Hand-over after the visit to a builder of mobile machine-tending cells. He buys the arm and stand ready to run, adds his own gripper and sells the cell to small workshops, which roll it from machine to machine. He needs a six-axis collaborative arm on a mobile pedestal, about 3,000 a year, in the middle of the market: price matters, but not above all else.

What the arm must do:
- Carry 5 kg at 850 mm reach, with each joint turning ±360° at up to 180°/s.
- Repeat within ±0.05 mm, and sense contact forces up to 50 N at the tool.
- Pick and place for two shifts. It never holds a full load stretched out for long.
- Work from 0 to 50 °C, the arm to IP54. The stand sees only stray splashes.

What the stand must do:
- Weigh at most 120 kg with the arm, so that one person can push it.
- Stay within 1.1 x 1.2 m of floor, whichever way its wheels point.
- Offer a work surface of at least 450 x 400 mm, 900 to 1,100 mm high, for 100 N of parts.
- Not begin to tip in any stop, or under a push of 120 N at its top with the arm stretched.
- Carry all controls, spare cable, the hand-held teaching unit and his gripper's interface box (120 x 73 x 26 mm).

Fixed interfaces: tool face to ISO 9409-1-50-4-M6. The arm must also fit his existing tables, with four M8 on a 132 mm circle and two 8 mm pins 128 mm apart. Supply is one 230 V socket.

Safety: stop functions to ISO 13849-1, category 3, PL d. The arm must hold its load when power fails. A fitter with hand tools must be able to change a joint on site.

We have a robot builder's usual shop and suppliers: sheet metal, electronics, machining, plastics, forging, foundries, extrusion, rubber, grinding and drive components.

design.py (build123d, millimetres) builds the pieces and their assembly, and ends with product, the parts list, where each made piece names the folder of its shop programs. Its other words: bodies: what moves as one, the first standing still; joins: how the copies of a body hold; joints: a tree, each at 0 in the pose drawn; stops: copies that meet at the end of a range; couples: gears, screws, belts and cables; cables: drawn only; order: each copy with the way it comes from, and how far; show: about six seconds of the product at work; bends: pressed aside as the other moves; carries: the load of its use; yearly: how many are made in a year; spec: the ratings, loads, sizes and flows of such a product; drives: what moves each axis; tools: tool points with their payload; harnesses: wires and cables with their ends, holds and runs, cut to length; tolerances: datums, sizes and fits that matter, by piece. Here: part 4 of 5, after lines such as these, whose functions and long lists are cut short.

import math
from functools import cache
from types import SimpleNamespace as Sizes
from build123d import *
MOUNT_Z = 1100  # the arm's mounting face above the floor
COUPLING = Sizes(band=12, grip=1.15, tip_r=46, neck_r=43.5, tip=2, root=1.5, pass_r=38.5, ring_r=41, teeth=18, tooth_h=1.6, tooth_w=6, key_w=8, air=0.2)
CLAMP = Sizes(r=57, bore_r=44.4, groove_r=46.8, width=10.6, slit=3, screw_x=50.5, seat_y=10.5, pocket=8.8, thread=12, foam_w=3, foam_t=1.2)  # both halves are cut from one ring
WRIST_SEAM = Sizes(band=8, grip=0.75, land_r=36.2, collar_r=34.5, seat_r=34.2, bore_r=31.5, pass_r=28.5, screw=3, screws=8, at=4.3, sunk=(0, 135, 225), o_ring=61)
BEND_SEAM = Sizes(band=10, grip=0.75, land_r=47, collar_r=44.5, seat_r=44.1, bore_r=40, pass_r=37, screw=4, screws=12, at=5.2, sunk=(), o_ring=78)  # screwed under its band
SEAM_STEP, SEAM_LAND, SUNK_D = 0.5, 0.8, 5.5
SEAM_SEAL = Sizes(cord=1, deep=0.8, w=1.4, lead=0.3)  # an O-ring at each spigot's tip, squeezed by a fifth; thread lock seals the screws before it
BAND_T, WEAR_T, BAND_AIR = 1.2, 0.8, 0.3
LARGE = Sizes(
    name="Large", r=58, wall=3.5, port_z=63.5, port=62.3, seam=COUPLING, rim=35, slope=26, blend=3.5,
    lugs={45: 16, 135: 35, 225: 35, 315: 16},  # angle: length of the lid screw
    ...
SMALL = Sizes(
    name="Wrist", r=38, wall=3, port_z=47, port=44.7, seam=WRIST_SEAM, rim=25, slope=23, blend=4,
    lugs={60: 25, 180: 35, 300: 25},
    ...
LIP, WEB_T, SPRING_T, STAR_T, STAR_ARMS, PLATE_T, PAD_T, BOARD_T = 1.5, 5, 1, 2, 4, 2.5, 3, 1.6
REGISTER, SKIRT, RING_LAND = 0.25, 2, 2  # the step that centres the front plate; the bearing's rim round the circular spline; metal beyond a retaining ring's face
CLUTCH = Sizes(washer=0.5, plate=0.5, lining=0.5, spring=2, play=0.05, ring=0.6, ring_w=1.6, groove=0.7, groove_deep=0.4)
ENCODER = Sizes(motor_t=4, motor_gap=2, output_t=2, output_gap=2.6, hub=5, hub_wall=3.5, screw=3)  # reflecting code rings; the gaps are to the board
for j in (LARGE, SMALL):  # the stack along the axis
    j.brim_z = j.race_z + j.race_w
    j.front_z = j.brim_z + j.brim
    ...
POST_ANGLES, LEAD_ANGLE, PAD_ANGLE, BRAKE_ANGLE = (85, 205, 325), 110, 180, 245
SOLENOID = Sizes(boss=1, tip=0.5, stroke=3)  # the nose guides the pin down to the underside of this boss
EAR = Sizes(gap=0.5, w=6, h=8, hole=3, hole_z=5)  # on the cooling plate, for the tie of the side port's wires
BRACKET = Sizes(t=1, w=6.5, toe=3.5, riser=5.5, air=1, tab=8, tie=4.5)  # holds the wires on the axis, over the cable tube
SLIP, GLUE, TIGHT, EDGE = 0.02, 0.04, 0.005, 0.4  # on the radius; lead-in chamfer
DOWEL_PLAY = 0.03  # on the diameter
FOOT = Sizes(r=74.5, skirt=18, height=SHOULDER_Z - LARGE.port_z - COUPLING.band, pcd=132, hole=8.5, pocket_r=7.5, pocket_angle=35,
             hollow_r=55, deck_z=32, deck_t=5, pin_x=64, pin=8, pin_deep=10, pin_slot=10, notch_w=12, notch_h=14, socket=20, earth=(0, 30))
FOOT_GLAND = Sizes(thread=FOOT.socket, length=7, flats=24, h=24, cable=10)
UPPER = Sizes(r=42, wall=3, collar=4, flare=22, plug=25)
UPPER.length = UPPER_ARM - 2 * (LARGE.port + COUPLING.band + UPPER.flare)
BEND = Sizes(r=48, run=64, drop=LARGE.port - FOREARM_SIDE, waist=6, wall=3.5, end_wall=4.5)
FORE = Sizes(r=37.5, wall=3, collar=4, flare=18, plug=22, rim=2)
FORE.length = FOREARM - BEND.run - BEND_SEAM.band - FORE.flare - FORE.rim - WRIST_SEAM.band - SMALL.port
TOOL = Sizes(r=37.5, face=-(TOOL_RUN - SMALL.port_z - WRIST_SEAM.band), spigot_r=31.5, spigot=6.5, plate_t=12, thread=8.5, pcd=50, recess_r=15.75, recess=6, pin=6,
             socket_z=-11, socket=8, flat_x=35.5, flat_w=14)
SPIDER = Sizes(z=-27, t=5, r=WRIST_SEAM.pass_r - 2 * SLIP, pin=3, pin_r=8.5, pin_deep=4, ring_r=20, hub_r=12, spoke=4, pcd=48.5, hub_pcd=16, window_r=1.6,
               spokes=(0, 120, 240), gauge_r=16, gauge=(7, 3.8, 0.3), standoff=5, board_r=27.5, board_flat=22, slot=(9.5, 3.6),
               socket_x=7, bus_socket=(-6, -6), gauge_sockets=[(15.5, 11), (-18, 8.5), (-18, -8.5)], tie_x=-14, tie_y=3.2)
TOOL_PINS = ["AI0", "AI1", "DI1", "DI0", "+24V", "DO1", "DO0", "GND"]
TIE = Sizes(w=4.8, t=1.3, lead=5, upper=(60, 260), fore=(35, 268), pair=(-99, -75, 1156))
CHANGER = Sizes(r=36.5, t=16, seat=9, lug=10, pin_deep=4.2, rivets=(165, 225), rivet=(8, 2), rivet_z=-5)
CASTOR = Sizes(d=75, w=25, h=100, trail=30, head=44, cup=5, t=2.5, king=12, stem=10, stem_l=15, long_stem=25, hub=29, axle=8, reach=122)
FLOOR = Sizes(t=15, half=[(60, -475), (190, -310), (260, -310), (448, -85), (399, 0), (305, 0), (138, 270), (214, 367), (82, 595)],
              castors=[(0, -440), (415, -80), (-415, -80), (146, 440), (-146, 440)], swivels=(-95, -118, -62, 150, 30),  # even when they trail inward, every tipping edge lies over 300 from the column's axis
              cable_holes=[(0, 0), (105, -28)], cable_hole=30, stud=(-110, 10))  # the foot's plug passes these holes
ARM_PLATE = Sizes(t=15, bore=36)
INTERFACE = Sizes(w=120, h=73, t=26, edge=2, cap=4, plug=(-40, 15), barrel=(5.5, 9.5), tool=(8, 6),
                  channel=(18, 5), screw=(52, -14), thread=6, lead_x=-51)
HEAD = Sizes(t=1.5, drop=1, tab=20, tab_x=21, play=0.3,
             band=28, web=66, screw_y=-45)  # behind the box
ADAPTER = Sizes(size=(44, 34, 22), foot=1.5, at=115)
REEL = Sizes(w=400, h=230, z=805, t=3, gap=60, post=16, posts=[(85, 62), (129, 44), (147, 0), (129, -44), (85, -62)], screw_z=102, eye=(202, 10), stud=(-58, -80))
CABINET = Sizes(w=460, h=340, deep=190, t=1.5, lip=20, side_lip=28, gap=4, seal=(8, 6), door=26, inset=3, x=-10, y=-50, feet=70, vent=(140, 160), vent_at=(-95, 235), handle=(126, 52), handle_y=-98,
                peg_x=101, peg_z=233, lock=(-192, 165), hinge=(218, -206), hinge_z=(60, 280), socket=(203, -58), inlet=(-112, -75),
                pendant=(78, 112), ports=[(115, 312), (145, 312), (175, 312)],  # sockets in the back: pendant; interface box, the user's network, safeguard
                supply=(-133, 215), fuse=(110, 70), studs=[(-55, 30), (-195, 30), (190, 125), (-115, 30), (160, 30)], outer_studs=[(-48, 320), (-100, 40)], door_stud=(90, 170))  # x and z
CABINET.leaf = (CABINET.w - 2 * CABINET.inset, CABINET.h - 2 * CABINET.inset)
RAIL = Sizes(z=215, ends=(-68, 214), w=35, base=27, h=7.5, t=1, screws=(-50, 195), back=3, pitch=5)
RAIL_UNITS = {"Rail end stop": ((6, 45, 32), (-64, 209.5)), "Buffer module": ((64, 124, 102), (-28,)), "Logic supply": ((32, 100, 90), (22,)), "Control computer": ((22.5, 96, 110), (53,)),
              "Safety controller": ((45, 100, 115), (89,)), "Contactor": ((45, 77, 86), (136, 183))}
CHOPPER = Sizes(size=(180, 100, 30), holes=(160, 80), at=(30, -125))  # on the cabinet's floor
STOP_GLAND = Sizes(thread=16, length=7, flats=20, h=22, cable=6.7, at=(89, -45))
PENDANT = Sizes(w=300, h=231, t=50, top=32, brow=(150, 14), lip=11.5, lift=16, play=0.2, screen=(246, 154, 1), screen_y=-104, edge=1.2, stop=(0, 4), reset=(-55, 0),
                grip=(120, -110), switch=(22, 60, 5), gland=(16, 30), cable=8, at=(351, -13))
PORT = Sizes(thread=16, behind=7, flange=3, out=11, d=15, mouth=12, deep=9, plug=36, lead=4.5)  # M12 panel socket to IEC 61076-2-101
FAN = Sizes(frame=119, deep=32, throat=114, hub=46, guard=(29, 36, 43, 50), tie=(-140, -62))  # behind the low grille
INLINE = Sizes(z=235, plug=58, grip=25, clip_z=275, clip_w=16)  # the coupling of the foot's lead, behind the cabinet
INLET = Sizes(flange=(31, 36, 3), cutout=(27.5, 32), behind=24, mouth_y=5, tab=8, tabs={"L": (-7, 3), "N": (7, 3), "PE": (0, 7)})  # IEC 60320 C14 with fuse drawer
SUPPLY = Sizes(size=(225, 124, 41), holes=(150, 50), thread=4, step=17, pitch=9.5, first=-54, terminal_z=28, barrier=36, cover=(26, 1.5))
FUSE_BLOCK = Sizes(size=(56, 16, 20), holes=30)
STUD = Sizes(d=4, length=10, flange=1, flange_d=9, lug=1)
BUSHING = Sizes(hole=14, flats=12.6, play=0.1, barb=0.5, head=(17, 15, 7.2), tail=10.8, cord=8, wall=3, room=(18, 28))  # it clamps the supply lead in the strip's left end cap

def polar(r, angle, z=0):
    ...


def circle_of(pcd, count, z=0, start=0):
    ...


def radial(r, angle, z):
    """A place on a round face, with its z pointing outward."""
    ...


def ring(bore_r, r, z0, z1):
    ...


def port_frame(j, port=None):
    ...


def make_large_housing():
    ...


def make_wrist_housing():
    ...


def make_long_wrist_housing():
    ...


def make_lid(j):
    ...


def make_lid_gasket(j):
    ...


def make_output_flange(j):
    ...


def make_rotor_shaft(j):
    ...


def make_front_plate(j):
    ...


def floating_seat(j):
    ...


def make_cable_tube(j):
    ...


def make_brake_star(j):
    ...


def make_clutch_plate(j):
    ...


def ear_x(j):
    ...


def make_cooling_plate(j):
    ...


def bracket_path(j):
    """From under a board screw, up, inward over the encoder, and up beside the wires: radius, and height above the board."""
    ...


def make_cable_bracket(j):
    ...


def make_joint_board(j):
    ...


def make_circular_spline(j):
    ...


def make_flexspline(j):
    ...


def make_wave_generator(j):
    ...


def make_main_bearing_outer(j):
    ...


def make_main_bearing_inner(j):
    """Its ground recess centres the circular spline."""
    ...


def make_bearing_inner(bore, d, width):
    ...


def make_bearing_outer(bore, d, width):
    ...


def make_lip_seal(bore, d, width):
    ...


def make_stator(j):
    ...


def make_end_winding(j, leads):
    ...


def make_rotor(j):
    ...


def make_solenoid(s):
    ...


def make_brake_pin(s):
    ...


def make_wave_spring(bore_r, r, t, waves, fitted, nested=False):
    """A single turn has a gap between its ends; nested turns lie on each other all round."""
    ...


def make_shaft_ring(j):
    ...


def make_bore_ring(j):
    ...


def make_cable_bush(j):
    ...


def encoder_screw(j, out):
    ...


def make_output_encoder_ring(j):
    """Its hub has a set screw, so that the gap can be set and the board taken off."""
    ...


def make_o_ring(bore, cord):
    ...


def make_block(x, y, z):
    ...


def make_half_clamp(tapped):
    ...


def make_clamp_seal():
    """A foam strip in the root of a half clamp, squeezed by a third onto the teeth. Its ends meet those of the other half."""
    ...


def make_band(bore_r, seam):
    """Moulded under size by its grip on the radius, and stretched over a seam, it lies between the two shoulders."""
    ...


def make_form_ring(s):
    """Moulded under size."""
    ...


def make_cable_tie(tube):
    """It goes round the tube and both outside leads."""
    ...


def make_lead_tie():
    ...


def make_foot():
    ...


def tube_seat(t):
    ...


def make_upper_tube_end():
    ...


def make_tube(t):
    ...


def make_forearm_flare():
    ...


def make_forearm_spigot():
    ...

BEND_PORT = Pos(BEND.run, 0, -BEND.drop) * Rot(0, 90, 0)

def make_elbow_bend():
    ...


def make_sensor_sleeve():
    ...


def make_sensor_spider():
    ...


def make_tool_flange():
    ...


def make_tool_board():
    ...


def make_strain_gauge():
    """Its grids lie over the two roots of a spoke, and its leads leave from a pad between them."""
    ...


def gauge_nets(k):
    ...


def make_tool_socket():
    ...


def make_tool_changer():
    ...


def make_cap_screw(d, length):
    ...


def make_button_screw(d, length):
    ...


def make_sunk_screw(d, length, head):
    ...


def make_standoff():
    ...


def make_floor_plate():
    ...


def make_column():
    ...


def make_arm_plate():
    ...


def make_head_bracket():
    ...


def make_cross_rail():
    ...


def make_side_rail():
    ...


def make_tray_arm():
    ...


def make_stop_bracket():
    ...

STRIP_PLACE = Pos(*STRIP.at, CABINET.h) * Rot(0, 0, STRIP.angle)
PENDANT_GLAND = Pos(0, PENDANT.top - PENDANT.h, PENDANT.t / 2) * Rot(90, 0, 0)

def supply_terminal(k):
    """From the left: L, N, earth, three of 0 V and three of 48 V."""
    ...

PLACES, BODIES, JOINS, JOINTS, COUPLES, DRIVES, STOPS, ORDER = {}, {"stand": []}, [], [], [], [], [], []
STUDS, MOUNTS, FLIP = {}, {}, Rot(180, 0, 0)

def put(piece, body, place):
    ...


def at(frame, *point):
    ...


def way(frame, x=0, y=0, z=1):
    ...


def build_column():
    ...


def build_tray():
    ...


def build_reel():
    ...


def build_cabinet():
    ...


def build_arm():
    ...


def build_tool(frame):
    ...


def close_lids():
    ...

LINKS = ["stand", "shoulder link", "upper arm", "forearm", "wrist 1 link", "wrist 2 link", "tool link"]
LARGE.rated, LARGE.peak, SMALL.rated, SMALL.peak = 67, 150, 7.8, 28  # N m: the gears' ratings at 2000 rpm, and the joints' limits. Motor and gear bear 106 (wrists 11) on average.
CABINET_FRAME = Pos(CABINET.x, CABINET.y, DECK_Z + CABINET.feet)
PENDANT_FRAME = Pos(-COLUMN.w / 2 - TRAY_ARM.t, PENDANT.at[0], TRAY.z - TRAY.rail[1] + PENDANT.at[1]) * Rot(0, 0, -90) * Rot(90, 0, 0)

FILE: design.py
STRIP_FRAME = CABINET_FRAME * STRIP_PLACE
build_column()
build_cabinet()
build_reel()
MODULES, BEND_FRAME, TOOL_FRAME = build_arm()
build_tool(TOOL_FRAME)
close_lids()
build_tray()


# ================================================================ wiring
# Rails: 230 V 3 A from the power strip through the fused inlet to the supply. From there 48 V through a 12 A fuse and two contactors to the brake chopper and the cabinet's socket,
#   on doubled wires through the three large joints, through a 4 A fuse on the elbow's board to the wrists, and through a 1 A fuse on the last wrist's board to the tool board.
#   24 V 2.5 A made in the cabinet for computer, safety controller, contactors, pendant and fan; 12 V 0.4 A (gate drivers, brake), 5 V and 3.3 V made on each joint board;
#   24 V 1 A made on the tool board for the tool socket; 24 V 1 A from an adapter on the power strip for the interface box.
# Each motor has three half bridges on its joint board (J3), each brake a low-side switch (J4); both encoders are read by chips on that board, and the gauges by the tool board.
#   The computer commands them all over one RS-485 pair. What the motors give back, about 150 J in the hardest stop, goes into the chopper's resistor from 53 V on.
# Limits: drive and monitor of each joint report angle, speed and current over that pair, each in telegrams of its own. The safety controller's two channels compare them, and hold joints and tool
#   to the set place, speed and force (laid out for ISO 13849-1 category 3, PL d). A broken limit, a mismatch, a late telegram or a missing pulse on ALIVE acts as a stop button does.
# Stop: the button on the pendant or beside the tray, the pendant's enabling switch while teaching, or a scanner or guard on the safeguard socket opens both channels of the safety controller.
#   That tells the computer at once to brake the joints, and half a second later, or at once if they don't slow, drops both contactors, which cut all drives; each monitor cuts its gate drivers and brake too.
#   The mirror contacts then switch the chopper's resistor across the bus, so that a sinking arm can't keep it up; below 34 V the boards go off.
#   When the mains fail, the buffer tells the computer and feeds the bus for a ramped stop, so the brakes close at rest. Nothing starts again until the pendant's reset button is pressed.
# Start: each motor loads its closed brake with 1.15 N m (wrists 0.15), the arm's weight counted in and the gear's drag added. If one slips, the arm doesn't start work.
# Air: the fan blows 43 m3 an hour in at the low grille and out at the high one. That keeps the cabinet 6 K above the room at 110 W and 9 K at 170 W; its units are those for 60 deg C.
# Earth: inlet, supply, 0 V, door, socket, floor plate and reel each have a stud of their own. The socket's earth pin leads to a screw in the foot; the column's screws bear on masked seats.
# The arm is taught from the pendant, and programs are loaded through the capped network socket, with the door locked.
# The two data wires of each bus are twisted together, and drawn side by side
BUS_COLOURS = {"+48V": "red", "GND": "black", "BUS_A": "white", "BUS_B": "blue"}
# Ways in a joint's frame. From the board's plugs to the ties on the ear and on the bracket; and from the ear out of the side port, straight or in the loop that takes the next joint's twist
LARGE.port_arch, SMALL.port_arch = [(24, 20, 114), (36, 13, 119), (49, 4, 108)], [(16, 14, 92), (25, 9, 95), (32, 2, 85)]
LARGE.shaft_arch, SMALL.shaft_arch = [(10, -26, 115), (5, -13, 121), (0, -1, 116)], [(20, 0, 95), (11, 0, 101), (1, 0, 96)]
LARGE.port_way, SMALL.port_way = [(53, 0, 78), (58, 0, 68), (70, 0, LARGE.port_z)], [(36, 0, 58), (40, 0, 50), (49, 0, SMALL.port_z)]
LARGE.port_loop = [(52, -4, 78), (54, -18, 66), (62, -20, 50), (63, -2, 41), (61, 17, 50), (56, 17, 64), (59, 4, 65), (71, 0, LARGE.port_z)]
SMALL.port_loop = [(35, -2, 61), (34, -12, 52), (41, -16, 39), (44, -2, 32), (43, 13, 38), (39, 14, 49), (41, 4, 49), (49, 0, SMALL.port_z)]
LONG_LOOP = [(35, -2, 60), (37, -13, 50), (46, -16, 37), (55, -3, 33), (60, 5, 42), (68, 1, SMALL.port_z)]
LARGE.motor_way, SMALL.motor_way = [(-12, 33, 108), (-19, 26, 116)], [(-7, 20, 84), (-12, 19, 91)]
LARGE.brake_way, SMALL.brake_way = [(-15, -26, 115), (-23, -25, 113), (-26, -25, 105)], [(-6, -18, 93), (1, -25, 92), (3, -27, 85)]
LARGE.phase, SMALL.phase = ("AWG18", 7.5), ("AWG22", 1.3)
LARGE.leads, SMALL.leads = (45, 32), (34, 32)  # free lengths of the motor's and the brake's leads
LARGE.arches, SMALL.arches = (65, 48), (50, 42)  # and of the bus from its plugs to the ear and to the bracket


def along(frame, points):
    return [at(frame, *p) for p in points]


def joint_leads(m):
    j, up, (size, amps) = m.j, way(m.frame), m.j.phase
    ends = {"motor": {"on": m.winding, "by": "lead", "at": at(m.frame, *polar(j.lead_r, LEAD_ANGLE, j.output_ring_z)), "out": up, "row": way(m.frame, 1, 0, 0), "pitch": j.lead_d / 3},
            "brake": {"on": m.solenoid, "by": "lead", "at": at(m.brake, 0, 0, j.solenoid.length), "out": up, "row": way(m.frame, 1, 0, 0), "pitch": 2}}
    return [{"name": f"{m.axis} motor", "after": m.board, "ends": {"motor": ends["motor"], "drive": {"board": m.board, "ref": "J3", "fitted_in_place": True}},
             "runs": [["motor", j.leads[0], *along(m.frame, j.motor_way), "drive"]],
             "wires": [[f"MOTOR_{phase}", f"motor.{k}", f"drive.{k}", f"{size} {colour} PTFE", amps] for k, (phase, colour) in enumerate(zip("UVW", ("red", "white", "black")), 1)]},
            {"name": f"{m.axis} brake", "after": m.board, "ends": {"brake": ends["brake"], "drive": {"board": m.board, "ref": "J4"}},
             "runs": [["brake", j.leads[1], *along(m.frame, j.brake_way), "drive"]],
             "wires": [["+12V_DRIVE", "brake.1", "drive.1", "AWG26 red PTFE", 12 / j.solenoid.ohms], ["BRAKE", "brake.2", "drive.2", "AWG26 black PTFE", 12 / j.solenoid.ohms]]}]


def port_end(m, onward=None):
    """One end of a bus: its plug, its tie, the run between them, and the way on from the tie. The tie is looped through the ear on the bench, and drawn tight by its tail."""
    j = m.j
    return Sizes(plug={"board": m.board, "ref": "J1"}, tie={"tie": m.sink, "at": at(m.frame, ear_x(j) + (EAR.w + j.bundle) / 2, 0, j.plate_z + EAR.hole_z), "along": way(m.frame), "after": m.board},
                 arch=[j.arches[0], *along(m.frame, j.port_arch)], onward=along(m.frame, onward or j.port_way), pins=j.bus)


def shaft_end(m):
    j = m.j
    tie = {"tie": m.bracket, "at": at(m.frame, 0, 0, j.board_z + BOARD_T + bracket_path(j)[1][1] + BRACKET.tie), "along": way(m.frame)}
    return Sizes(plug={"board": m.board, "ref": "J2", "fitted_in_place": True}, tie=tie, arch=[j.arches[1], *along(m.frame, j.shaft_arch)],
                 onward=along(m.frame, [(0, 0, j.tube_top - 10), (0, 0, j.tube_top / 2), (0, 0, 3)]), pins=j.bus)


def bus_wire(net, sizes, amps):
    power = net in ("+48V", "GND")
    return [f"AWG{sizes[not power]} {BUS_COLOURS[net]} silicone", amps if power else 0.06]


def bus_harness(name, after, a, b, length, sizes, amps, between=(), fused=False, **cover):
    """Loose fine-stranded wires, which take up a joint's twist between two ties. amps: in each wire."""
    wires = [[net, f"a.{a.pins.index(net) + 1 if fused else k}", f"b.{k}", *bus_wire(net, sizes, amps)] for k, net in enumerate(b.pins, 1)]
    if fused:
        wires[0][:2] = "+48V_FUSED>+48V", f"a.{len(a.pins) + 1}"
    return {"name": f"{name} bus", "after": after, "ends": {"a": a.plug, "b": b.plug}, "holds": {"tie a": a.tie, "tie b": b.tie}, "wires": wires,
            "runs": [["a", *a.arch, "tie a"], {"via": ["tie a", length, *a.onward, *between, *b.onward[::-1], "tie b"], **cover}, ["b", *b.arch, "tie b"]]}


def foot_lead():
    """The arm's own lead: up the column and through the foot's gland. Behind that its bare cores make two turns, and go on up the base's hollow shaft."""
    base, (x, y), deck = shaft_end(MODULES[0]), FLOOR.cable_holes[1], MOUNT_Z + FOOT.deck_z + FOOT.deck_t
    pins = dict(zip(BUS_COLOURS, "1245"))
    return {"name": "base bus", "after": "@foot",
            "ends": {"plug": {"on": "Cable coupling-1", "drawn": "Foot plug-1", "by": "M23 6", "at": [x, y, INLINE.z - INLINE.plug], "out": [0, 0, -1]},
                     "jacket": {"by": "strip", "at": [0, 0, deck + 6], "along": [0, 0, 1]}, "b": base.plug,
                     "earth": {"on": "Foot-1", "by": "ring M4", "at": [*FOOT.earth, deck], "out": [-0.8, -0.6, 0], "row": [0, 0, 1]}},
            "holds": {"gland": {"by": "Foot gland-1", "at": at(PLACES["Foot gland"][0], 0, 0, FOOT_GLAND.h / 2), "along": [0, 0, 1]}, "tie b": {**base.tie, "after": "@base joint"}},
            "runs": [["plug", 1270, [x, y, CASTOR.h], [x / 2, y / 2, 48], [0, 0, CASTOR.h], [0, 0, 400], [0, 0, 700], [0, 0, 1000], "gland", 22, "jacket"],
                     ["jacket", 85, [-5, -9, deck + 20], [-18, -10, deck + 18], [-25, 3, deck + 7], "earth"],
                     ["jacket", 440, [6, -4, deck + 20], *(list(polar(27, 60 * k, deck + 24 + 1.6 * k)) for k in range(11)), [2, -6, deck + 46], [0, 0, deck + 57], *base.onward[::-1], "tie b"],
                     ["b", *base.arch, "tie b"]],
            "cables": [{"kind": "5x1.0 + 2x0.34 black silicone robot cable", "d": FOOT_GLAND.cable, "from": "plug", "to": "jacket",
                        "cores": [[net, pins[net], str(k), BUS_COLOURS[net] + " 0.34 mm2" * (k > 4), bus_wire(net, (18, 22), 6)[1]] for k, net in enumerate(LARGE.bus, 1)] + [["PE", "3", "7", "green-yellow", 0]]}],
            "wires": [[net, f"jacket.{k}", f"b.{k}", *bus_wire(net, (18, 22), 6)] for k, net in enumerate(LARGE.bus, 1)] + [["PE", "jacket.7", "earth.1", "AWG18 green-yellow silicone"]]}


def gauge_leads(k):
    s, gauge = SPIDER, PLACES["Strain gauge"][k]
    slot, socket = Vector(polar(s.gauge_r, s.spokes[k], -9)), Vector(*s.gauge_sockets[k], -7)
    return {"name": f"gauge {k + 1}", "after": "Tool board-1",
            "ends": {"gauge": {"on": f"Strain gauge-{k + 1}", "by": "lead", "at": at(gauge, 0, 0, 1), "out": way(gauge), "row": way(gauge, 0, 1, 0), "pitch": 0.65},
                     "board": {"board": "Tool board-1", "ref": f"J{k + 3}", "keyed": "each lead reaches only its own socket"}},
            "runs": [["gauge", 30, *along(TOOL_FRAME, [slot, (slot + socket) / 2 + (0, 0, 4)]), "board"]],
            "wires": [[net, f"gauge.{pin}", f"board.{pin}", f"AWG32 {colour} PTFE", 0.01] for pin, (net, colour) in enumerate(zip(gauge_nets(k), ("red", "green", "white", "yellow", "blue", "black")), 1)]}


def arm_harnesses():
    base, shoulder, elbow, wrist_1, wrist_2, wrist_3 = MODULES
    socket, top = TOOL_FRAME * radial(TOOL.flat_x - 6, 0, TOOL.socket_z), SPIDER.z + SPIDER.t + SPIDER.standoff + BOARD_T
    colours = ("white", "brown", "green", "yellow", "grey", "pink", "blue", "red")
    tool = Sizes(plug={"board": "Tool board-1", "ref": "J1", "after": "Tool socket-1"},
                 tie={"tie": "Tool board-1", "after": "Tool socket-1", "at": at(TOOL_FRAME, SPIDER.tie_x, 0, top + 1.5), "along": way(TOOL_FRAME, 1, 0, 0)},
                 arch=[60, *along(TOOL_FRAME, [(-21, -1, -8), (-17, -3, 0), (-9, -6, 0)])], onward=along(TOOL_FRAME, [(-4, 0, top + 5), (0, 0, -2)]), pins=SMALL.bus)
    return [*(harness for m in MODULES for harness in joint_leads(m)), foot_lead(), *(gauge_leads(k) for k in range(len(SPIDER.spokes))),
            bus_harness("shoulder", "@shoulder joint", port_end(base, LARGE.port_loop), shaft_end(shoulder), 335, (18, 22), 5),
            bus_harness("upper arm", "@elbow joint", port_end(shoulder), port_end(elbow), 380, (18, 22), 4, cover="ties"),
            bus_harness("forearm", "@wrist 1 joint", shaft_end(elbow), port_end(wrist_1), 545, (20, 22), 3.5, along(BEND_FRAME, [(0, 0, -8), (18, 0, -40), (BEND.run, 0, -BEND.drop)]), fused=True),
            bus_harness("wrist 1", "@wrist 2 joint", shaft_end(wrist_1), port_end(wrist_2, LONG_LOOP), 190, (22, 24), 2.6),
            bus_harness("wrist 2", "@wrist 3 joint", shaft_end(wrist_2), port_end(wrist_3, SMALL.port_loop), 260, (22, 24), 1.7),
            bus_harness("wrist 3", "@sensor flange", shaft_end(wrist_3), tool, 125, (26, 26), 0.7, fused=True),
            {"name": "tool socket", "after": "Tool socket-1",
             "ends": {"board": {"board": "Tool board-1", "ref": "J2", "fitted_in_place": True},
                      "socket": {"on": "Tool socket-1", "by": "lead", "at": at(socket), "out": way(socket, 0, 0, -1), "row": way(socket, 0, 1, 0), "pitch": 0.8}},
             "runs": [["board", 34, *along(TOOL_FRAME, [(10, -1, -2), (17, -4, -1), (23, -2, -9)]), "socket"]],
             "wires": [[net, f"board.{k}", f"socket.{k}", f"AWG28 {colour} PTFE", 0.1 if net[1] == "I" else 1] for k, (net, colour) in enumerate(zip(TOOL_PINS, colours), 1)]}]


def wound(y, pitch, turns, way=1):
    """A cord laid round the reel's posts, from the right end (1) or the left (-1) over the top."""
    x, r = REEL.posts[0][0], REEL.posts[0][1] + REEL.post / 2 + 5
    return [[way * (math.copysign(x, polar(1, a)[0]) + polar(r, a)[0]), y + pitch * a / 360, REEL.z + polar(r, a)[1]] for a in range(20, 360 * turns + 180, 47)]


def cord(kind, d, amps):
    return [{"kind": kind, "d": d, "from": "a", "to": "b", "amps": amps}]


def stand_harnesses():
    plug, inlet, strip = PLACES["Robot plug"][0], PLACES["Mains connector"][0], PLACES["Mains plug"][0] * radial(15.5, 55, 9)
    box, adapter, port, bushing = (PLACES[piece][0] for piece in ("Interface box", "Mains adapter", "Network plug", "Strain relief bushing"))
    coupling = {"on": "Cable coupling-1", "by": "mould", "at": at(PLACES["Cable coupling"][0], 0, 0, INLINE.plug + 8), "out": [0, 0, 1]}
    return [{"name": "robot cable", "after": "@foot", "cables": cord("3x2.5 + 2x0.34 black robot cable", 12, 12),
             "ends": {"a": {"on": "Robot socket-1", "drawn": "Robot plug-1", "by": "M23 6", "at": at(plug, 92, 0, 19), "out": [1, 0, 0]}, "b": coupling},
             "runs": [["a", 975, [322, -132, 140], [300, -178, 128], [250, -188, 125], [145, -190, 128], [65, -165, 124], [45, -100, 122], [70, -30, 122], [80, 50, 130], [95, 105, 200],
                       [105, 100, 310], [105, 45, 372], [105, -15, 350], "b"]]},
            {"name": "mains cord", "cables": cord("3x1.0 black mains cord", 7, 3),
             "ends": {"a": {"on": "Mains plug-1", "by": "mould", "at": at(strip), "out": way(strip)},
                      "b": {"on": "Mains inlet-1", "drawn": "Mains connector-1", "by": "C13", "at": at(inlet, 0, 32, 11), "out": [0, -1, 0]}},
             "runs": [["a", 3460, [135, -82, 590], [172, -92, 640], [183, -102, 720], *wound(-102, 8.5, 2), [-218, -82, 735], [-258, -150, 545], [-280, -215, 370], [-290, -268, 200], [-212, -325, 130], [-141, -308, 122],
                       [-123, -245, 130], [-122, -200, 165], "b"]]},
            {"name": "pendant cable", "cables": cord("16x0.25 black pendant cable", PENDANT.cable, 0.5),
             "ends": {"a": {"on": "Teach pendant-1", "by": "mould", "at": at(PENDANT_FRAME * PENDANT_GLAND, 0, 0, PENDANT.gland[1]), "out": [0, 0, -1]},
                      "b": {"on": "Pendant socket-1", "drawn": "Pendant plug-1", "by": "M23 17", "at": at(PLACES["Pendant plug"][0], 0, 0, INLINE.plug), "out": [0, 1, 0]}},
             "runs": [["a", 3790, [-90, 320, 520], [-120, 200, 380], [-185, 40, 390], [-203, -30, 521], [-200, -45, 620], [-183, -53, 720], *wound(-53, -8.5, 2, -1), [160, -72, 735], [112, -50, 633], [84, -25, 552],
                       [76, 15, 450], [68, 75, 370], [68, 72, 310], "b"]]},
            {"name": "interface supply", "cables": cord("2x0.5 black cord", 4, 1),
             "ends": {"a": {"on": "Mains adapter-1", "by": "mould", "at": at(adapter, ADAPTER.size[0] / 2, 0, 6), "out": way(adapter, 1, 0, 0)},
                      "b": {"on": "Interface box-1", "drawn": "Interface power plug-1", "by": "barrel", "at": at(PLACES["Interface power plug"][0], 0, -30, 14), "out": [0, 0, -1]}},
             "runs": [["a", 540, [200, -116, 600], [216, -92, 700], [196, -70, 812], [140, -66, 930], [84, -62, 985], "b"]]},
            {"name": "interface network", "cables": cord("Cat6 black", PORT.lead, 0.05), "holds": {"tie": MOUNTS["column side"]},
             "ends": {"a": {"on": "Interface box-1", "by": "mould", "at": at(box, INTERFACE.lead_x, HEAD.screw_y, INTERFACE.channel[1]), "out": [0, 1, 0]},
                      "b": {"on": "Network socket-1", "drawn": "Network plug-1", "by": "M12 4", "at": at(port, 0, 0, PORT.plug), "out": [0, 1, 0]}},
             "runs": [["a", 225, [-58, -15, 1032], [-66, 3, 995], [-62, 2, 920], "tie", 515, [-55, 30, 720], [-20, 75, 620], [50, 80, 530], [100, 45, 500], "b"]]},
            {"name": "supply lead", "after": "Strain relief bushing-1", "cables": cord("3x1.5 orange mains cord", BUSHING.cord, 3),
             "holds": {"clamp": {"by": "Strain relief bushing-1", "at": at(bushing), "along": way(bushing)}},
             "ends": {"a": {"on": "Power strip-1", "by": "screw", "at": at(bushing, 0, 0, -BUSHING.wall - BUSHING.room[1]), "out": way(bushing)},
                      "b": {"by": "open", "at": [-550, -765, 4], "out": [-0.1, 1, 0]}},
             "runs": [["a", 29, "clamp", 1250, [-200, -80, 550], [-270, -115, 505], [-378, -147, 330], [-490, -230, 90], [-522, -406, 5], [-567, -620, 4], "b"]]}]


def unit_terminal(name, side, x, depth, by="ferrule"):
    """In the top (1) or the bottom (-1) of a unit on the rail; x: from its middle."""
    piece, number = name.split("-")
    place = PLACES[piece][int(number) - 1]
    return {"on": name, "by": by, "at": at(place, x, side * RAIL_UNITS[piece][0][1] / 2, depth), "out": [0, 0, side], "row": [1, 0, 0], "pitch": RAIL.pitch}


def stop_cable():
    x, y, z = at(CABINET_FRAME, *STOP_GLAND.at, 0)
    cores = list(enumerate(zip(("STOP_1_OUT", "STOP_1_IN", "STOP_2_OUT", "STOP_2_IN"), ("white", "brown", "green", "yellow")), 1))
    return {"name": "stop cable",
            "ends": {"station": {"on": "Stop station-1", "by": "mould", "at": at(PLACES["Stop station"][0], 0, 0, -STOP_GLAND.h), "out": [0, 0, -1]},
                     "jacket": {"by": "strip", "at": [x, y, z + 100], "along": [0, 0, 1]}, "safety": unit_terminal("Safety controller-1", -1, 0, -STOP_GLAND.at[1] - CABINET.t)},
            "holds": {"gland": {"by": "Stop cable gland-1", "at": [x, y, z - STOP_GLAND.h / 2], "along": [0, 0, 1]}, **{name: MOUNTS[name] for name in ("side rail", "corner", "front rail", "drop", "column back")}},
            "runs": [["station", 205, [-335, 445, 950], [-290, 410, 950], "side rail", 185, "corner", 185, [-262, 92, 985], "front rail", 250, "drop", 620, [142, 80, 945], [138, 78, 780], [30, 58, 580], "column back",
                      890, [5, 70, 300], [30, 130, 140], [110, 150, 119], [190, 80, 120], [228, 5, 128], [228, -55, 124], [180, -82, 123], [120, -92, 124], "gland", 110, "jacket"],
                     ["jacket", 60, "safety"]],
            "cables": [{"kind": "4x0.5 black control cable", "d": STOP_GLAND.cable, "from": "station", "to": "jacket", "cores": [[net, str(k), str(k), colour, 0.02] for k, (net, colour) in cores]}],
            "wires": [[net, f"jacket.{k}", f"safety.{k}", f"0.5 mm2 {colour}", 0.02] for k, (net, colour) in cores]}

def cabinet_harnesses():
    c, inlet, supply, fuse, chopper = CABINET, *(PLACES[piece][0] for piece in ("Mains inlet", "Power supply", "Bus fuse", "Brake chopper"))
    tab = lambda pole: {"on": "Mains inlet-1", "by": "spade 6.3", "at": at(inlet, *INLET.tabs[pole], -INLET.behind - 1), "out": [0, 0, 1]}
    terminal = lambda k: {"on": "Power supply-1", "by": "ferrule", "at": at(supply, *supply_terminal(k)), "out": [0, 0, -1], "row": [-1, 0, 0], "pitch": SUPPLY.pitch}
    clip = lambda side: {"on": "Bus fuse-1", "by": "ferrule", "at": at(fuse, side * FUSE_BLOCK.size[0] / 2, 0, FUSE_BLOCK.size[2] / 2), "out": [side, 0, 0]}
    dump = lambda x: {"on": "Brake chopper-1", "by": "ferrule", "at": at(chopper, x, CHOPPER.size[1] / 2 - 12, CHOPPER.size[2]), "out": [0, 0, 1], "row": [0, 1, 0], "pitch": 7.5}
    lug = lambda name, out: {"on": STUDS[name][0], "by": "ring M4", "at": at(STUDS[name][1], 0, 0, STUD.flange), "out": out, "row": way(STUDS[name][1])}
    pin = lambda x: {"on": "Robot socket-1", "by": "lead", "at": at(CABINET_FRAME, c.socket[0] + x, c.socket[1], 6), "out": [0, 0, 1], "row": [0, 1, 0], "pitch": 5}
    pendant = lambda z, by="lead": {"on": "Pendant socket-1", "by": by, "at": at(CABINET_FRAME, c.pendant[0], -6, c.pendant[1] + z), "out": [0, -1, 0], "row": [1, 0, 0], "pitch": 2}
    port = lambda name, k, by: {"on": name, "by": by, "at": at(CABINET_FRAME, c.ports[k][0], -PORT.behind, c.ports[k][1]), "out": [0, -1, 0], "row": [1, 0, 0], "pitch": 2}
    fan = {"on": "Filter fan-1", "by": "lead", "at": at(PLACES["Filter fan"][0], 35, -FAN.frame / 2, 10 - FAN.deep), "out": [0, 0, 1], "row": [0, 1, 0], "pitch": 2}
    buffer, logic, computer, safety, first, second = (lambda *spot, name=name: unit_terminal(name, *spot)
                                                      for name in ("Buffer module-1", "Logic supply-1", "Control computer-1", "Safety controller-1", "Contactor-1", "Contactor-2"))
    plus, minus, earth = ("+48V", "2.5 mm2 red", 12), ("GND", "2.5 mm2 black", 12), ("PE", "2.5 mm2 green-yellow", 0)
    data = [("BUS_A", "0.34 mm2 white", 0.06), ("BUS_B", "0.34 mm2 blue", 0.06)]
    signal = lambda net, amps=0.02: (net, "0.5 mm2 blue", amps)
    pair = lambda net, amps: [signal(net, amps), ("GND", "0.5 mm2 black", amps)]

    def wires(name, cores, a, b, length, *points, after="Supply screw-7", **cover):
        via = ["a", length[0], "tie", length[1]] if name in MOUNTS else ["a", length]
        return {"name": name, "after": after, "ends": {"a": a, "b": b}, "holds": {"tie": MOUNTS[name]} if name in MOUNTS else {}, "runs": [{"via": [*via, *along(CABINET_FRAME, points), "b"], **cover}],
                "wires": [[net, f"a.{k}", f"b.{k}", kind, amps] for k, (net, kind, amps) in enumerate(cores, 1)]}

    def network(name, a, b, length, *points):
        return {"name": name, "after": "Supply screw-7", "ends": {"a": a, "b": b}, "runs": [["a", length, *along(CABINET_FRAME, points), "b"]], "cables": cord("Cat6 grey", PORT.lead, 0.05)}

    contacts = lambda *names: [(f"{name}_{end}", "0.25 mm2 blue", 0.02) for name in names for end in ("OUT", "IN")]
    opened = wires("contactors open", [signal("OPEN")], second(-1, 12, 72), safety(-1, 15, 95), 145, (180, -80, 135), (125, -95, 130))  # a twin ferrule at the safety controller
    opened["ends"]["c"] = dump(50)
    opened["runs"].append(["b", 135, "c"])
    opened["wires"].append(["OPEN", "b.1", "c.1", *signal("OPEN")[1:]])
    return [wires("live", [("L", "1.5 mm2 brown", 3)], tab("L"), terminal(0), 135, (-132, -74, 64), (-178, -42, 66)),  # the spades have insulating sleeves
            wires("neutral", [("N", "1.5 mm2 blue", 3)], tab("N"), terminal(1), 140, (-120, -66, 62), (-168, -38, 58)),
            wires("inlet earth", [earth], tab("PE"), lug("inlet", [-1, 0, 0]), 148, (-102, -78, 76), (-90, -45, 58), (-88, -14, 34)),
            wires("supply earth", [earth], terminal(2), lug("supply", [1, 0, 0]), 90, (-162, -18, 48)),
            wires("0 V earth", [earth], terminal(3), lug("0 V", [-1, 0, 0]), 95, (-152, -18, 48)),
            wires("socket earth", [earth], pin(0), lug("socket", [0, 0, 1]), 135, (198, -48, 50), (178, -25, 68), (162, -8, 58)),
            wires("door earth", [("PE", "1.5 mm2 green-yellow flex", 0)], lug("to door", [0, 0, -1]), lug("door", [1, 0, 0]), 335, (203, -35, 92), (195, -120, 85), (155, -185, 135), after="@door"),
            wires("floor plate earth", [earth], lug("to floor plate", [0, 0, -1]), lug("floor plate", [0, -1, 0]), 125, (-100, 10, -40), after="@cabinet"),
            wires("reel earth", [earth], lug("to reel", [0, 0, 1]), lug("reel", [0, 0, -1]), (105, 105), after="@reel back", cover="sleeve"),
            wires("48 V to fuse", [plus], terminal(8), clip(-1), (130, 85)),
            wires("48 V to contactors", [plus], clip(1), first(-1, 0, 45), 145, (172, -22, 85), (150, -42, 130)),
            wires("contactor link", [plus], first(1, 0, 45), second(1, 0, 45), 90, (160, -46, 288)),
            wires("48 V to chopper", [plus], second(-1, 0, 45), dump(80), (100, 145), (155, -40, 62), (120, -72, 62)),
            wires("0 V to chopper", [minus], terminal(4), dump(-60), 205, (-130, -28, 56), (-70, -35, 52), (-38, -72, 62)),
            wires("bus to socket", [plus, minus], dump(68), pin(-5), 148, (120, -82, 62), (175, -65, 48)),
            wires("data to safety", data, computer(-1, 0, 100), safety(-1, -12, 100), 50, (65, -101, 144), cover="twisted"),
            wires("data to socket", data, safety(-1, 2, 106), pin(5), 235, (105, -110, 118), (170, -105, 70), (207, -68, 40), cover="twisted"),
            wires("48 V to buffer", [plus, minus], terminal(5.5), buffer(-1, -15, 35), (105, 70)),
            wires("48 V to logic", [(*plus[:2], 1.4), (*minus[:2], 1.4)], buffer(-1, 5, 35), logic(-1, 0, 35), 90, (0, -36, 122)),
            wires("mains signal", [signal("MAINS_OK")], buffer(-1, 20, 82), computer(-1, 0, 82), 95, (22, -83, 128)),
            wires("24 V to computer", pair("+24V", 0.5), logic(1, 7, 35), computer(1, 0, 35), 45, (41, -36, 284)),
            wires("24 V to safety", pair("+24V", 1.3), logic(1, -7, 20), safety(1, -12, 20), 110, (25, -21, 296), (65, -21, 298)),
            wires("fan", pair("+24V", 0.23), fan, logic(1, -7, 62), (210, 195), (-60, -62, 328), (5, -63, 305)),
            wires("stop signal", [signal("RUN"), signal("ALIVE")], safety(1, -12, 98), computer(1, 0, 98), 48, (65, -99, 285)),
            wires("first coil", pair("COIL_1", 0.1), safety(1, 12, 35), first(1, 0, 20), 70, (118, -29, 288)),
            wires("second coil", pair("COIL_2", 0.1), safety(1, 12, 65), second(1, 0, 20), 130, (115, -58, 290), (168, -27, 288)),
            wires("feedback", [signal("FEEDBACK")], safety(-1, 15, 70), first(-1, 12, 72), 85, (125, -72, 138)),
            wires("mirror link", [signal("FIRST_OPEN")], first(1, 12, 72), second(1, 12, 72), 80, (171, -73, 283)),
            wires("pendant stop", contacts("PENDANT_STOP_1", "PENDANT_STOP_2", "RESET"), pendant(5), safety(-1, -5, 20), 55, (81, -21, 135)),
            wires("pendant enable", contacts("ENABLE_1", "ENABLE_2") + pair("+24V", 0.5), pendant(0), safety(-1, -5, 32), 70, (81, -31, 128)),
            wires("safeguard", contacts("GUARD_1", "GUARD_2") + pair("+24V", 0.4), port("Safeguard socket-1", 2, "lead"), safety(1, 7, 85), 165, (168, -60, 312), (120, -86, 306), cover="sleeve"),
            network("pendant network", pendant(-5, "mould"), computer(-1, 0, 60, "RJ45"), 90, (68, -45, 110)),
            network("interface port", port("Network socket-1", 0, "mould"), computer(1, 0, 58, "RJ45"), 120, (103, -42, 316), (68, -57, 314)),
            network("network port", port("Network socket-2", 1, "mould"), computer(1, 0, 78, "RJ45"), 160, (128, -55, 322), (72, -78, 317)),
            opened, stop_cable()]


def draped(*stations):
    """A drawn lead through (body, point, point, ...) stations, heading from each point's neighbour to the next."""
    chain = [(body, p) for body, *points in stations for p in points]
    ways = [(Vector(b[1]) - Vector(a[1])).normalized() for a, b in zip(chain[:1] + chain, chain[1:] + chain[-1:])]
    return {"d": TIE.lead, "finish": "black rubber", "through": [[body, list(p), [round(v, 3) for v in w]] for (body, p), w in zip(chain, ways)]}


def spare_leads():
    """Two leads for a gripper that isn't fitted, tied along the tubes, and the end of one at the interface box."""
    upper, fore = MODULES[1].frame * port_frame(LARGE) * Rot(0, 0, -90), BEND_FRAME * BEND_PORT * Rot(0, 0, -60)
    for piece, tube, body, frame, places in (("Upper cable tie", "Upper tube-1", LINKS[2], upper, TIE.upper), ("Forearm cable tie", "Forearm tube-1", LINKS[3], fore, TIE.fore)):
        for z in places:
            tie = put(piece, body, frame * Pos(0, 0, z))
            ORDER.append({"put": [tie], "in_place": "tied"})
            JOINS.append([tie, tube, "tie"])
    ORDER.append({"put": [put("Lead tie", "stand", Pos(TIE.pair))], "in_place": "tied"})
    left, right = (at(Pos(TIE.pair), side * TIE.lead / 2, 0, 0) for side in (-1, 1))

    def tied(frame, tube, places, side):
        """Over the seam before the tube, under both ties, and over the seam behind it."""
        r, lift = tube.r + TIE.lead / 2 + 0.3, tube.flare + 2
        return [at(frame, x, side * TIE.lead / 2, z) for x, z in ((r + lift, places[0] - 45), (r, places[0] - 4), (r, places[0] + 20), (r, places[1] - 20), (r, places[1] + 4), (r + lift, places[1] + 38))]

    return [draped(("stand", [-99, -72, 1135], [-106, -68, 1085], [-103, -63, 1053], at(PLACES["Interface tool plug"][0], 0, 0, 24))),
            draped(("stand", [0, -60, 885], [-80, -60, 893], [-138, -68, 940], [-145, -70, 1015], left),
                   (LINKS[2], [-116, -80, 1199], [-160, -80, 1254], *tied(upper, UPPER, TIE.upper, -1), [-130, 15, 1666], [-97, 40, 1724]),
                   (LINKS[3], [-29, 90, 1740], [8, 150, 1712], *tied(fore, FORE, TIE.fore, -1), [-45, 385, 1450]),
                   (LINKS[4], [-110, 398, 1446], [-192, 420, 1417], [-235, 455, 1350], [-205, 500, 1233], [-218, 500, 1159])),
            draped(("stand", [-170, -65, 745], [-200, -25, 540], [-250, 20, 340], [-325, 55, 400], [-328, 60, 729], [-298, 60, 930], [-275, 40, 955], [-258, 0, 940], [-201, -40, 930], [-138, -58, 1030], right),
                   (LINKS[2], [-66, -80, 1238], *tied(upper, UPPER, TIE.upper, 1), [-118, 18, 1680]),
                   (LINKS[3], [-63, 20, 1703], [-2, 48, 1698], [28, 128, 1684], *tied(fore, FORE, TIE.fore, 1), [-42, 382, 1438]),
                   (LINKS[4], [-110, 392, 1436], [-190, 416, 1410], [-225, 452, 1345], [-200, 500, 1233], [-189, 500, 1156]))]


HARNESSES, CABLES = arm_harnesses() + stand_harnesses() + cabinet_harnesses(), spare_leads()


def copies(piece, shape):
    return [shape.moved(place) for place in PLACES[piece]]


def made(folder, material, finish, **more):
    return {"folder": folder, "material": material, "finish": finish, **more}


def bought(name, material, finish, grams, **more):
    return {"bought": name, "material": material, "finish": finish, "grams": grams, **more}


def thread(male, d, pitch, start, length):
    """Along z from start."""
    return {"male": male, "d": d, "pitch": pitch, "from": list(start), "to": [start[0], start[1], start[2] + length]}


def race_threads(j, pitch):
    return [thread(False, j.screw, pitch, p, 2.6 * j.screw) for p in circle_of(j.output_pcd, j.screws, j.gear_z + j.spline_w)]


def nose_thread(s):
    return [thread(True, s.nose, s.pitch, (0, 0, 0), -PLATE_T - SOLENOID.boss)]


def hub_thread(j):
    return [{"male": False, "d": ENCODER.screw, "pitch": 0.5, "from": at(encoder_screw(j, ENCODER.hub_wall)), "to": at(encoder_screw(j, 0))}]


def port_threads():
    return [thread(True, PORT.thread, 1.5, (0, 0, 0), -PORT.behind), thread(False, PORT.mouth, 1, (0, 0, PORT.out), -PORT.deep)]


def seat(r, z, size, ra):
    return {"at": [r, 0, z], "size": size, "ra": ra}


def seat_tolerances(j, *housings):
    """Ground seats on the shaft, about 5 um tight in the bearings; bores and pilots that are finished in one chucking. The front plate has a transition fit, with 0.02 of play at most."""
    front, rear, pilot, register = j.shoulder_z - j.bearing[2] / 2, j.web_z + j.bearing[2] / 2, j.front_z + j.front_t / 2, j.gear_r - REGISTER
    cam, limits = seat(2 * TIGHT - j.cam_r, j.gear_z + j.spline_w / 2, [-0.01, 0], 0.8), [round(limit - 2 * TIGHT, 3) for limit in j.register_over]
    return {f"{j.name} rotor shaft": {"features": [cam, *(seat(j.bearing[0] / 2, z, "js5", 0.4) for z in (front, rear))]},
            f"{j.name} front plate": {"features": [seat(register + TIGHT, pilot, limits, 0.8), seat(j.bearing[1] / 2, front, "JS6", 0.8)]},
            f"{j.name} cable tube": {"features": [seat(floating_seat(j), j.shaft_top - j.tube_bearing[2] / 2, "h7", 0.8)]},
            **{piece: {"features": [seat(j.gear_r, j.brim_z, "H6", 0.8), seat(register, pilot, "H6", 0.8), seat(j.bearing[1] / 2, rear, "H6", 0.8)]} for piece in housings}}


def tube_tolerances():
    return {piece: {"features": [seat(tube_seat(t), z, "H8", 3.2) for z in (t.plug / 2, t.length - t.plug / 2)]} for piece, t in (("Upper tube", UPPER), ("Forearm tube", FORE))}


def dowel_tolerances():
    """The first dowel sets the foot's place; the second has 1 mm of room each way along the slot."""
    f, z = FOOT, FOOT.pin_deep / 2
    first, second, flank = [-f.pin_x, 0, z], [f.pin_x, 0, z], [f.pin_x, (f.pin + DOWEL_PLAY) / 2, z]
    return {"Foot": {"datums": [[0, f.pin_x, 0], first], "features": [{"at": first, "size": "H7"}, {"at": flank, "place": 0.02}]},
            "Arm plate": {"datums": [[0, f.pin_x, ARM_PLATE.t], first], "features": [{"at": first, "size": "H7"}, {"at": second, "size": "H7", "position": 0.05}]}}


def tool_face_tolerances():
    """Recess and pin hole of the face to ISO 9409-1."""
    recess, pin = ([r, 0, TOOL.face + TOOL.recess / 2] for r in (TOOL.recess_r, TOOL.pcd / 2))
    return {"Tool flange": {"datums": [[0, TOOL.pcd / 2, TOOL.face], recess], "features": [{"at": recess, "size": "H7"}, {"at": pin, "size": "H7", "position": 0.04}]}}


GREY, BLUE, BRIGHT, CASE_GREY = "#77787a paint", "#9cc3dc plastic", "aluminium", "#858683 paint"
CASTOR_UNIT = "swivel castor 75 x 25 PU, stem M10 with thread lock, total lock pedal, 75 kg rolling, 150 kg standing"
SUPPLY_UNIT = "enclosed power supply 48 V 600 W, 12.5 A, 225 x 124 x 41, with terminal cover"
STATION_UNIT = "control station with latching emergency stop, two opening contacts, 68 x 68"
PENDANT_UNIT = "teach pendant 24 V 12 W, 12 inch touch screen, two-channel emergency stop, three-position enabling switch, reset button, IP54"
STRIP_UNIT = "power strip, 5 outlets, 230 V 10 A, with switch, fuse, screw terminals for its lead and two blind M6 brass inserts in its base"
INTERFACE_UNIT = "gripper interface box 24 V, with network lead, 120 x 73 x 26"

if __name__ == "__main__":
    assembly = Compound(children=[
        *copies("Foot", make_foot()),  # Foot
        *copies("Large housing", make_large_housing()),  # Large housing
        *copies("Wrist housing", make_wrist_housing()),  # Wrist housing
        *copies("Long wrist housing", make_long_wrist_housing()),  # Long wrist housing
        *copies("Elbow bend", make_elbow_bend()),  # Elbow bend
        *copies("Upper tube", make_tube(UPPER)),  # Upper tube
        *copies("Upper tube end", make_upper_tube_end()),  # Upper tube end
        *copies("Forearm tube", make_tube(FORE)),  # Forearm tube
        *copies("Forearm flare", make_forearm_flare()),  # Forearm flare
        *copies("Forearm spigot", make_forearm_spigot()),  # Forearm spigot
        *copies("Tapped half clamp", make_half_clamp(True)),  # Tapped half clamp
        *copies("Plain half clamp", make_half_clamp(False)),  # Plain half clamp
        *copies("Clamp seal", make_clamp_seal()),  # Clamp seal
        *copies("Large band", make_band(CLAMP.r, COUPLING)),  # Large band
        *copies("Forearm band", make_band(BEND_SEAM.land_r, BEND_SEAM)),  # Forearm band
        *copies("Wrist band", make_band(WRIST_SEAM.land_r + WEAR_T, WRIST_SEAM)),  # Wrist band
        *copies("Wear ring", ring(WRIST_SEAM.land_r, WRIST_SEAM.land_r + WEAR_T, -3.8, 3.8)),  # Wear ring
        *copies("Wrist form ring", make_form_ring(WRIST_SEAM)),  # Wrist form ring
        *copies("Forearm form ring", make_form_ring(BEND_SEAM)),  # Forearm form ring
        *copies("Wrist seam O-ring", make_o_ring(WRIST_SEAM.o_ring, SEAM_SEAL.cord)),  # Wrist seam O-ring
        *copies("Forearm seam O-ring", make_o_ring(BEND_SEAM.o_ring, SEAM_SEAL.cord)),  # Forearm seam O-ring
        *copies("Large lid", make_lid(LARGE)),  # Large lid
        *copies("Large lid gasket", make_lid_gasket(LARGE)),  # Large lid gasket
        *copies("Large output flange", make_output_flange(LARGE)),  # Large output flange
        *copies("Large rotor shaft", make_rotor_shaft(LARGE)),  # Large rotor shaft
        *copies("Large front plate", make_front_plate(LARGE)),  # Large front plate
        *copies("Large cable tube", make_cable_tube(LARGE)),  # Large cable tube
        *copies("Large cable bracket", make_cable_bracket(LARGE)),  # Large cable bracket
        *copies("Large brake star", make_brake_star(LARGE)),  # Large brake star
        *copies("Large clutch plate", make_clutch_plate(LARGE)),  # Large clutch plate
        *copies("Large cooling plate", make_cooling_plate(LARGE)),  # Large cooling plate
        *copies("Large joint board", make_joint_board(LARGE)),  # Large joint board
        *copies("Large flexspline", make_flexspline(LARGE)),  # Large flexspline
        *copies("Large circular spline", make_circular_spline(LARGE)),  # Large circular spline
        *copies("Large wave generator", make_wave_generator(LARGE)),  # Large wave generator
        *copies("Large output bearing outer ring", make_main_bearing_outer(LARGE)),  # Large output bearing outer ring
        *copies("Large output bearing inner ring", make_main_bearing_inner(LARGE)),  # Large output bearing inner ring
        *copies("Large motor stator", make_stator(LARGE)),  # Large motor stator
        *copies("Large motor front winding", make_end_winding(LARGE, False)),  # Large motor front winding
        *copies("Large motor rear winding", make_end_winding(LARGE, True)),  # Large motor rear winding
        *copies("Large motor rotor", make_rotor(LARGE)),  # Large motor rotor
        *copies("Large shaft bearing inner ring", make_bearing_inner(*LARGE.bearing)),  # Large shaft bearing inner ring
        *copies("Large shaft bearing outer ring", make_bearing_outer(*LARGE.bearing)),  # Large shaft bearing outer ring
        *copies("Large tube bearing inner ring", make_bearing_inner(*LARGE.tube_bearing)),  # Large tube bearing inner ring
        *copies("Large tube bearing outer ring", make_bearing_outer(*LARGE.tube_bearing)),  # Large tube bearing outer ring
        *copies("Large wave spring", make_wave_spring(LARGE.bearing[1] / 2 - 1.5, LARGE.bearing[1] / 2 - 0.1, *LARGE.preload, SPRING_T)),  # Large wave spring
        *copies("Large input seal", make_lip_seal(*LARGE.lip_seal)),  # Large input seal
        *copies("Large output seal", make_lip_seal(2 * LARGE.seal_r, 2 * LARGE.gear_r, LARGE.seal_w)),  # Large output seal
        *copies("Large brake washer", ring(LARGE.bearing[0] / 2 + 0.05, LARGE.clutch_r, 0, CLUTCH.washer)),  # Large brake washer
        *copies("Large brake spring", make_wave_spring(LARGE.bearing[0] / 2 + 0.1, LARGE.clutch_r, LARGE.clutch_pack, 3, CLUTCH.spring, nested=True)),  # Large brake spring
        *copies("Large clutch lining", ring(LARGE.bearing[0] / 2 + 0.2, LARGE.clutch_r, 0, CLUTCH.lining)),  # Large clutch lining
        *copies("Large brake solenoid", make_solenoid(LARGE.solenoid)),  # Large brake solenoid
        *copies("Large brake pin", make_brake_pin(LARGE.solenoid)),  # Large brake pin
        *copies("Large retaining ring", make_shaft_ring(LARGE)),  # Large retaining ring
        *copies("Large bore retaining ring", make_bore_ring(LARGE)),  # Large bore retaining ring
        *copies("Large motor encoder ring", ring(LARGE.bearing[0] / 2 + GLUE, LARGE.motor_ring_r, 0, ENCODER.motor_t)),  # Large motor encoder ring
        *copies("Large output encoder ring", make_output_encoder_ring(LARGE)),  # Large output encoder ring
        *copies("Large thermal pad", make_block(*LARGE.pad, PAD_T + 0.5)),  # Large thermal pad
        *copies("Large cable bush", make_cable_bush(LARGE)),  # Large cable bush
        *copies("Large gear screw", make_cap_screw(LARGE.screw, LARGE.gear_screw)),  # Large gear screw
        *copies("Large output screw", make_cap_screw(LARGE.screw, LARGE.output_screw)),  # Large output screw
        *copies("Wrist lid", make_lid(SMALL)),  # Wrist lid
        *copies("Wrist lid gasket", make_lid_gasket(SMALL)),  # Wrist lid gasket
        *copies("Wrist output flange", make_output_flange(SMALL)),  # Wrist output flange
        *copies("Wrist rotor shaft", make_rotor_shaft(SMALL)),  # Wrist rotor shaft
        *copies("Wrist front plate", make_front_plate(SMALL)),  # Wrist front plate
        *copies("Wrist cable tube", make_cable_tube(SMALL)),  # Wrist cable tube
        *copies("Wrist cable bracket", make_cable_bracket(SMALL)),  # Wrist cable bracket
        *copies("Wrist brake star", make_brake_star(SMALL)),  # Wrist brake star
        *copies("Wrist clutch plate", make_clutch_plate(SMALL)),  # Wrist clutch plate
        *copies("Wrist cooling plate", make_cooling_plate(SMALL)),  # Wrist cooling plate
        *copies("Wrist joint board", make_joint_board(SMALL)),  # Wrist joint board
        *copies("Wrist flexspline", make_flexspline(SMALL)),  # Wrist flexspline
        *copies("Wrist circular spline", make_circular_spline(SMALL)),  # Wrist circular spline
        *copies("Wrist wave generator", make_wave_generator(SMALL)),  # Wrist wave generator
        *copies("Wrist output bearing outer ring", make_main_bearing_outer(SMALL)),  # Wrist output bearing outer ring
        *copies("Wrist output bearing inner ring", make_main_bearing_inner(SMALL)),  # Wrist output bearing inner ring
        *copies("Wrist motor stator", make_stator(SMALL)),  # Wrist motor stator
        *copies("Wrist motor front winding", make_end_winding(SMALL, False)),  # Wrist motor front winding
        *copies("Wrist motor rear winding", make_end_winding(SMALL, True)),  # Wrist motor rear winding
        *copies("Wrist motor rotor", make_rotor(SMALL)),  # Wrist motor rotor
        *copies("Wrist shaft bearing inner ring", make_bearing_inner(*SMALL.bearing)),  # Wrist shaft bearing inner ring
        *copies("Wrist shaft bearing outer ring", make_bearing_outer(*SMALL.bearing)),  # Wrist shaft bearing outer ring
        *copies("Wrist tube bearing inner ring", make_bearing_inner(*SMALL.tube_bearing)),  # Wrist tube bearing inner ring
        *copies("Wrist tube bearing outer ring", make_bearing_outer(*SMALL.tube_bearing)),  # Wrist tube bearing outer ring
        *copies("Wrist wave spring", make_wave_spring(SMALL.bearing[1] / 2 - 1.5, SMALL.bearing[1] / 2 - 0.1, *SMALL.preload, SPRING_T)),  # Wrist wave spring
        *copies("Wrist input seal", make_lip_seal(*SMALL.lip_seal)),  # Wrist input seal
        *copies("Wrist output seal", make_lip_seal(2 * SMALL.seal_r, 2 * SMALL.gear_r, SMALL.seal_w)),  # Wrist output seal
        *copies("Wrist brake washer", ring(SMALL.bearing[0] / 2 + 0.05, SMALL.clutch_r, 0, CLUTCH.washer)),  # Wrist brake washer
        *copies("Wrist brake spring", make_wave_spring(SMALL.bearing[0] / 2 + 0.1, SMALL.clutch_r, SMALL.clutch_pack, 3, CLUTCH.spring, nested=True)),  # Wrist brake spring
        *copies("Wrist clutch lining", ring(SMALL.bearing[0] / 2 + 0.2, SMALL.clutch_r, 0, CLUTCH.lining)),  # Wrist clutch lining
        *copies("Wrist brake solenoid", make_solenoid(SMALL.solenoid)),  # Wrist brake solenoid
        *copies("Wrist brake pin", make_brake_pin(SMALL.solenoid)),  # Wrist brake pin
        *copies("Wrist retaining ring", make_shaft_ring(SMALL)),  # Wrist retaining ring
        *copies("Wrist bore retaining ring", make_bore_ring(SMALL)),  # Wrist bore retaining ring
        *copies("Wrist motor encoder ring", ring(SMALL.bearing[0] / 2 + GLUE, SMALL.motor_ring_r, 0, ENCODER.motor_t)),  # Wrist motor encoder ring
        *copies("Wrist output encoder ring", make_output_encoder_ring(SMALL)),  # Wrist output encoder ring
        *copies("Wrist thermal pad", make_block(*SMALL.pad, PAD_T + 0.5)),  # Wrist thermal pad
        *copies("Wrist cable bush", make_cable_bush(SMALL)),  # Wrist cable bush
        *copies("Wrist gear screw", make_cap_screw(SMALL.screw, SMALL.gear_screw)),  # Wrist gear screw
        *copies("Wrist output screw", make_cap_screw(SMALL.screw, SMALL.output_screw)),  # Wrist output screw
        *copies("Sensor sleeve", make_sensor_sleeve()),  # Sensor sleeve
        *copies("Sensor spider", make_sensor_spider()),  # Sensor spider
        *copies("Tool flange", make_tool_flange()),  # Tool flange
        *copies("Tool board", make_tool_board()),  # Tool board
        *copies("Strain gauge", make_strain_gauge()),  # Strain gauge
        *copies("Tool flange O-ring", make_o_ring(61, 1.5)),  # Tool flange O-ring
        *copies("Tool socket", make_tool_socket()),  # Tool socket
        *copies("Tool changer", make_tool_changer()),  # Tool changer
        *copies("Tool changer pin", ring(0, CHANGER.rivet[0] / 2, 0, CHANGER.rivet[1] + 0.5)),  # Tool changer pin
        *copies("Board standoff", make_standoff()),  # Board standoff
        *copies("Large board screw", make_cap_screw(3, 22)),  # Large board screw
        *copies("Wrist board screw", make_cap_screw(3, 18)),  # Wrist board screw
        *copies("Wrist bracket screw", make_cap_screw(3, 20)),  # Wrist bracket screw
        *copies("Tool board screw", make_cap_screw(3, 5)),  # Tool board screw
        *copies("Sensor screw", make_cap_screw(3, 10)),  # Sensor screw
        *copies("Tool screw", make_cap_screw(6, 16)),  # Tool screw
        *copies("Clamp screw", make_cap_screw(5, 20)),  # Clamp screw
        *copies("Wrist seam screw", make_button_screw(3, 8)),  # Wrist seam screw
        *copies("Forearm screw", make_button_screw(4, 10)),  # Forearm screw
        *copies("Short lid screw", make_cap_screw(3, 16)),  # Short lid screw
        *copies("Middle lid screw", make_cap_screw(3, 25)),  # Middle lid screw
        *copies("Long lid screw", make_cap_screw(3, 35)),  # Long lid screw
        *copies("Foot screw", make_cap_screw(8, 30)),  # Foot screw
        *copies("Wrist seam countersunk screw", make_sunk_screw(3, 8, SUNK_D)),  # Wrist seam countersunk screw
        *copies("Upper cable tie", make_cable_tie(UPPER)),  # Upper cable tie
        *copies("Forearm cable tie", make_cable_tie(FORE)),  # Forearm cable tie
        *copies("Lead tie", make_lead_tie()),  # Lead tie
        *copies("Floor plate", make_floor_plate()),  # Floor plate
        *copies("Column", make_column()),  # Column
        *copies("Arm plate", make_arm_plate()),  # Arm plate
        *copies("Head bracket", make_head_bracket()),  # Head bracket
        *copies("Stop bracket", make_stop_bracket()),  # Stop bracket
        *copies("Tray arm", make_tray_arm()),  # Tray arm
        *copies("Tray cross rail", make_cross_rail()),  # Tray cross rail
        *copies("Tray side rail", make_side_rail()),  # Tray side rail
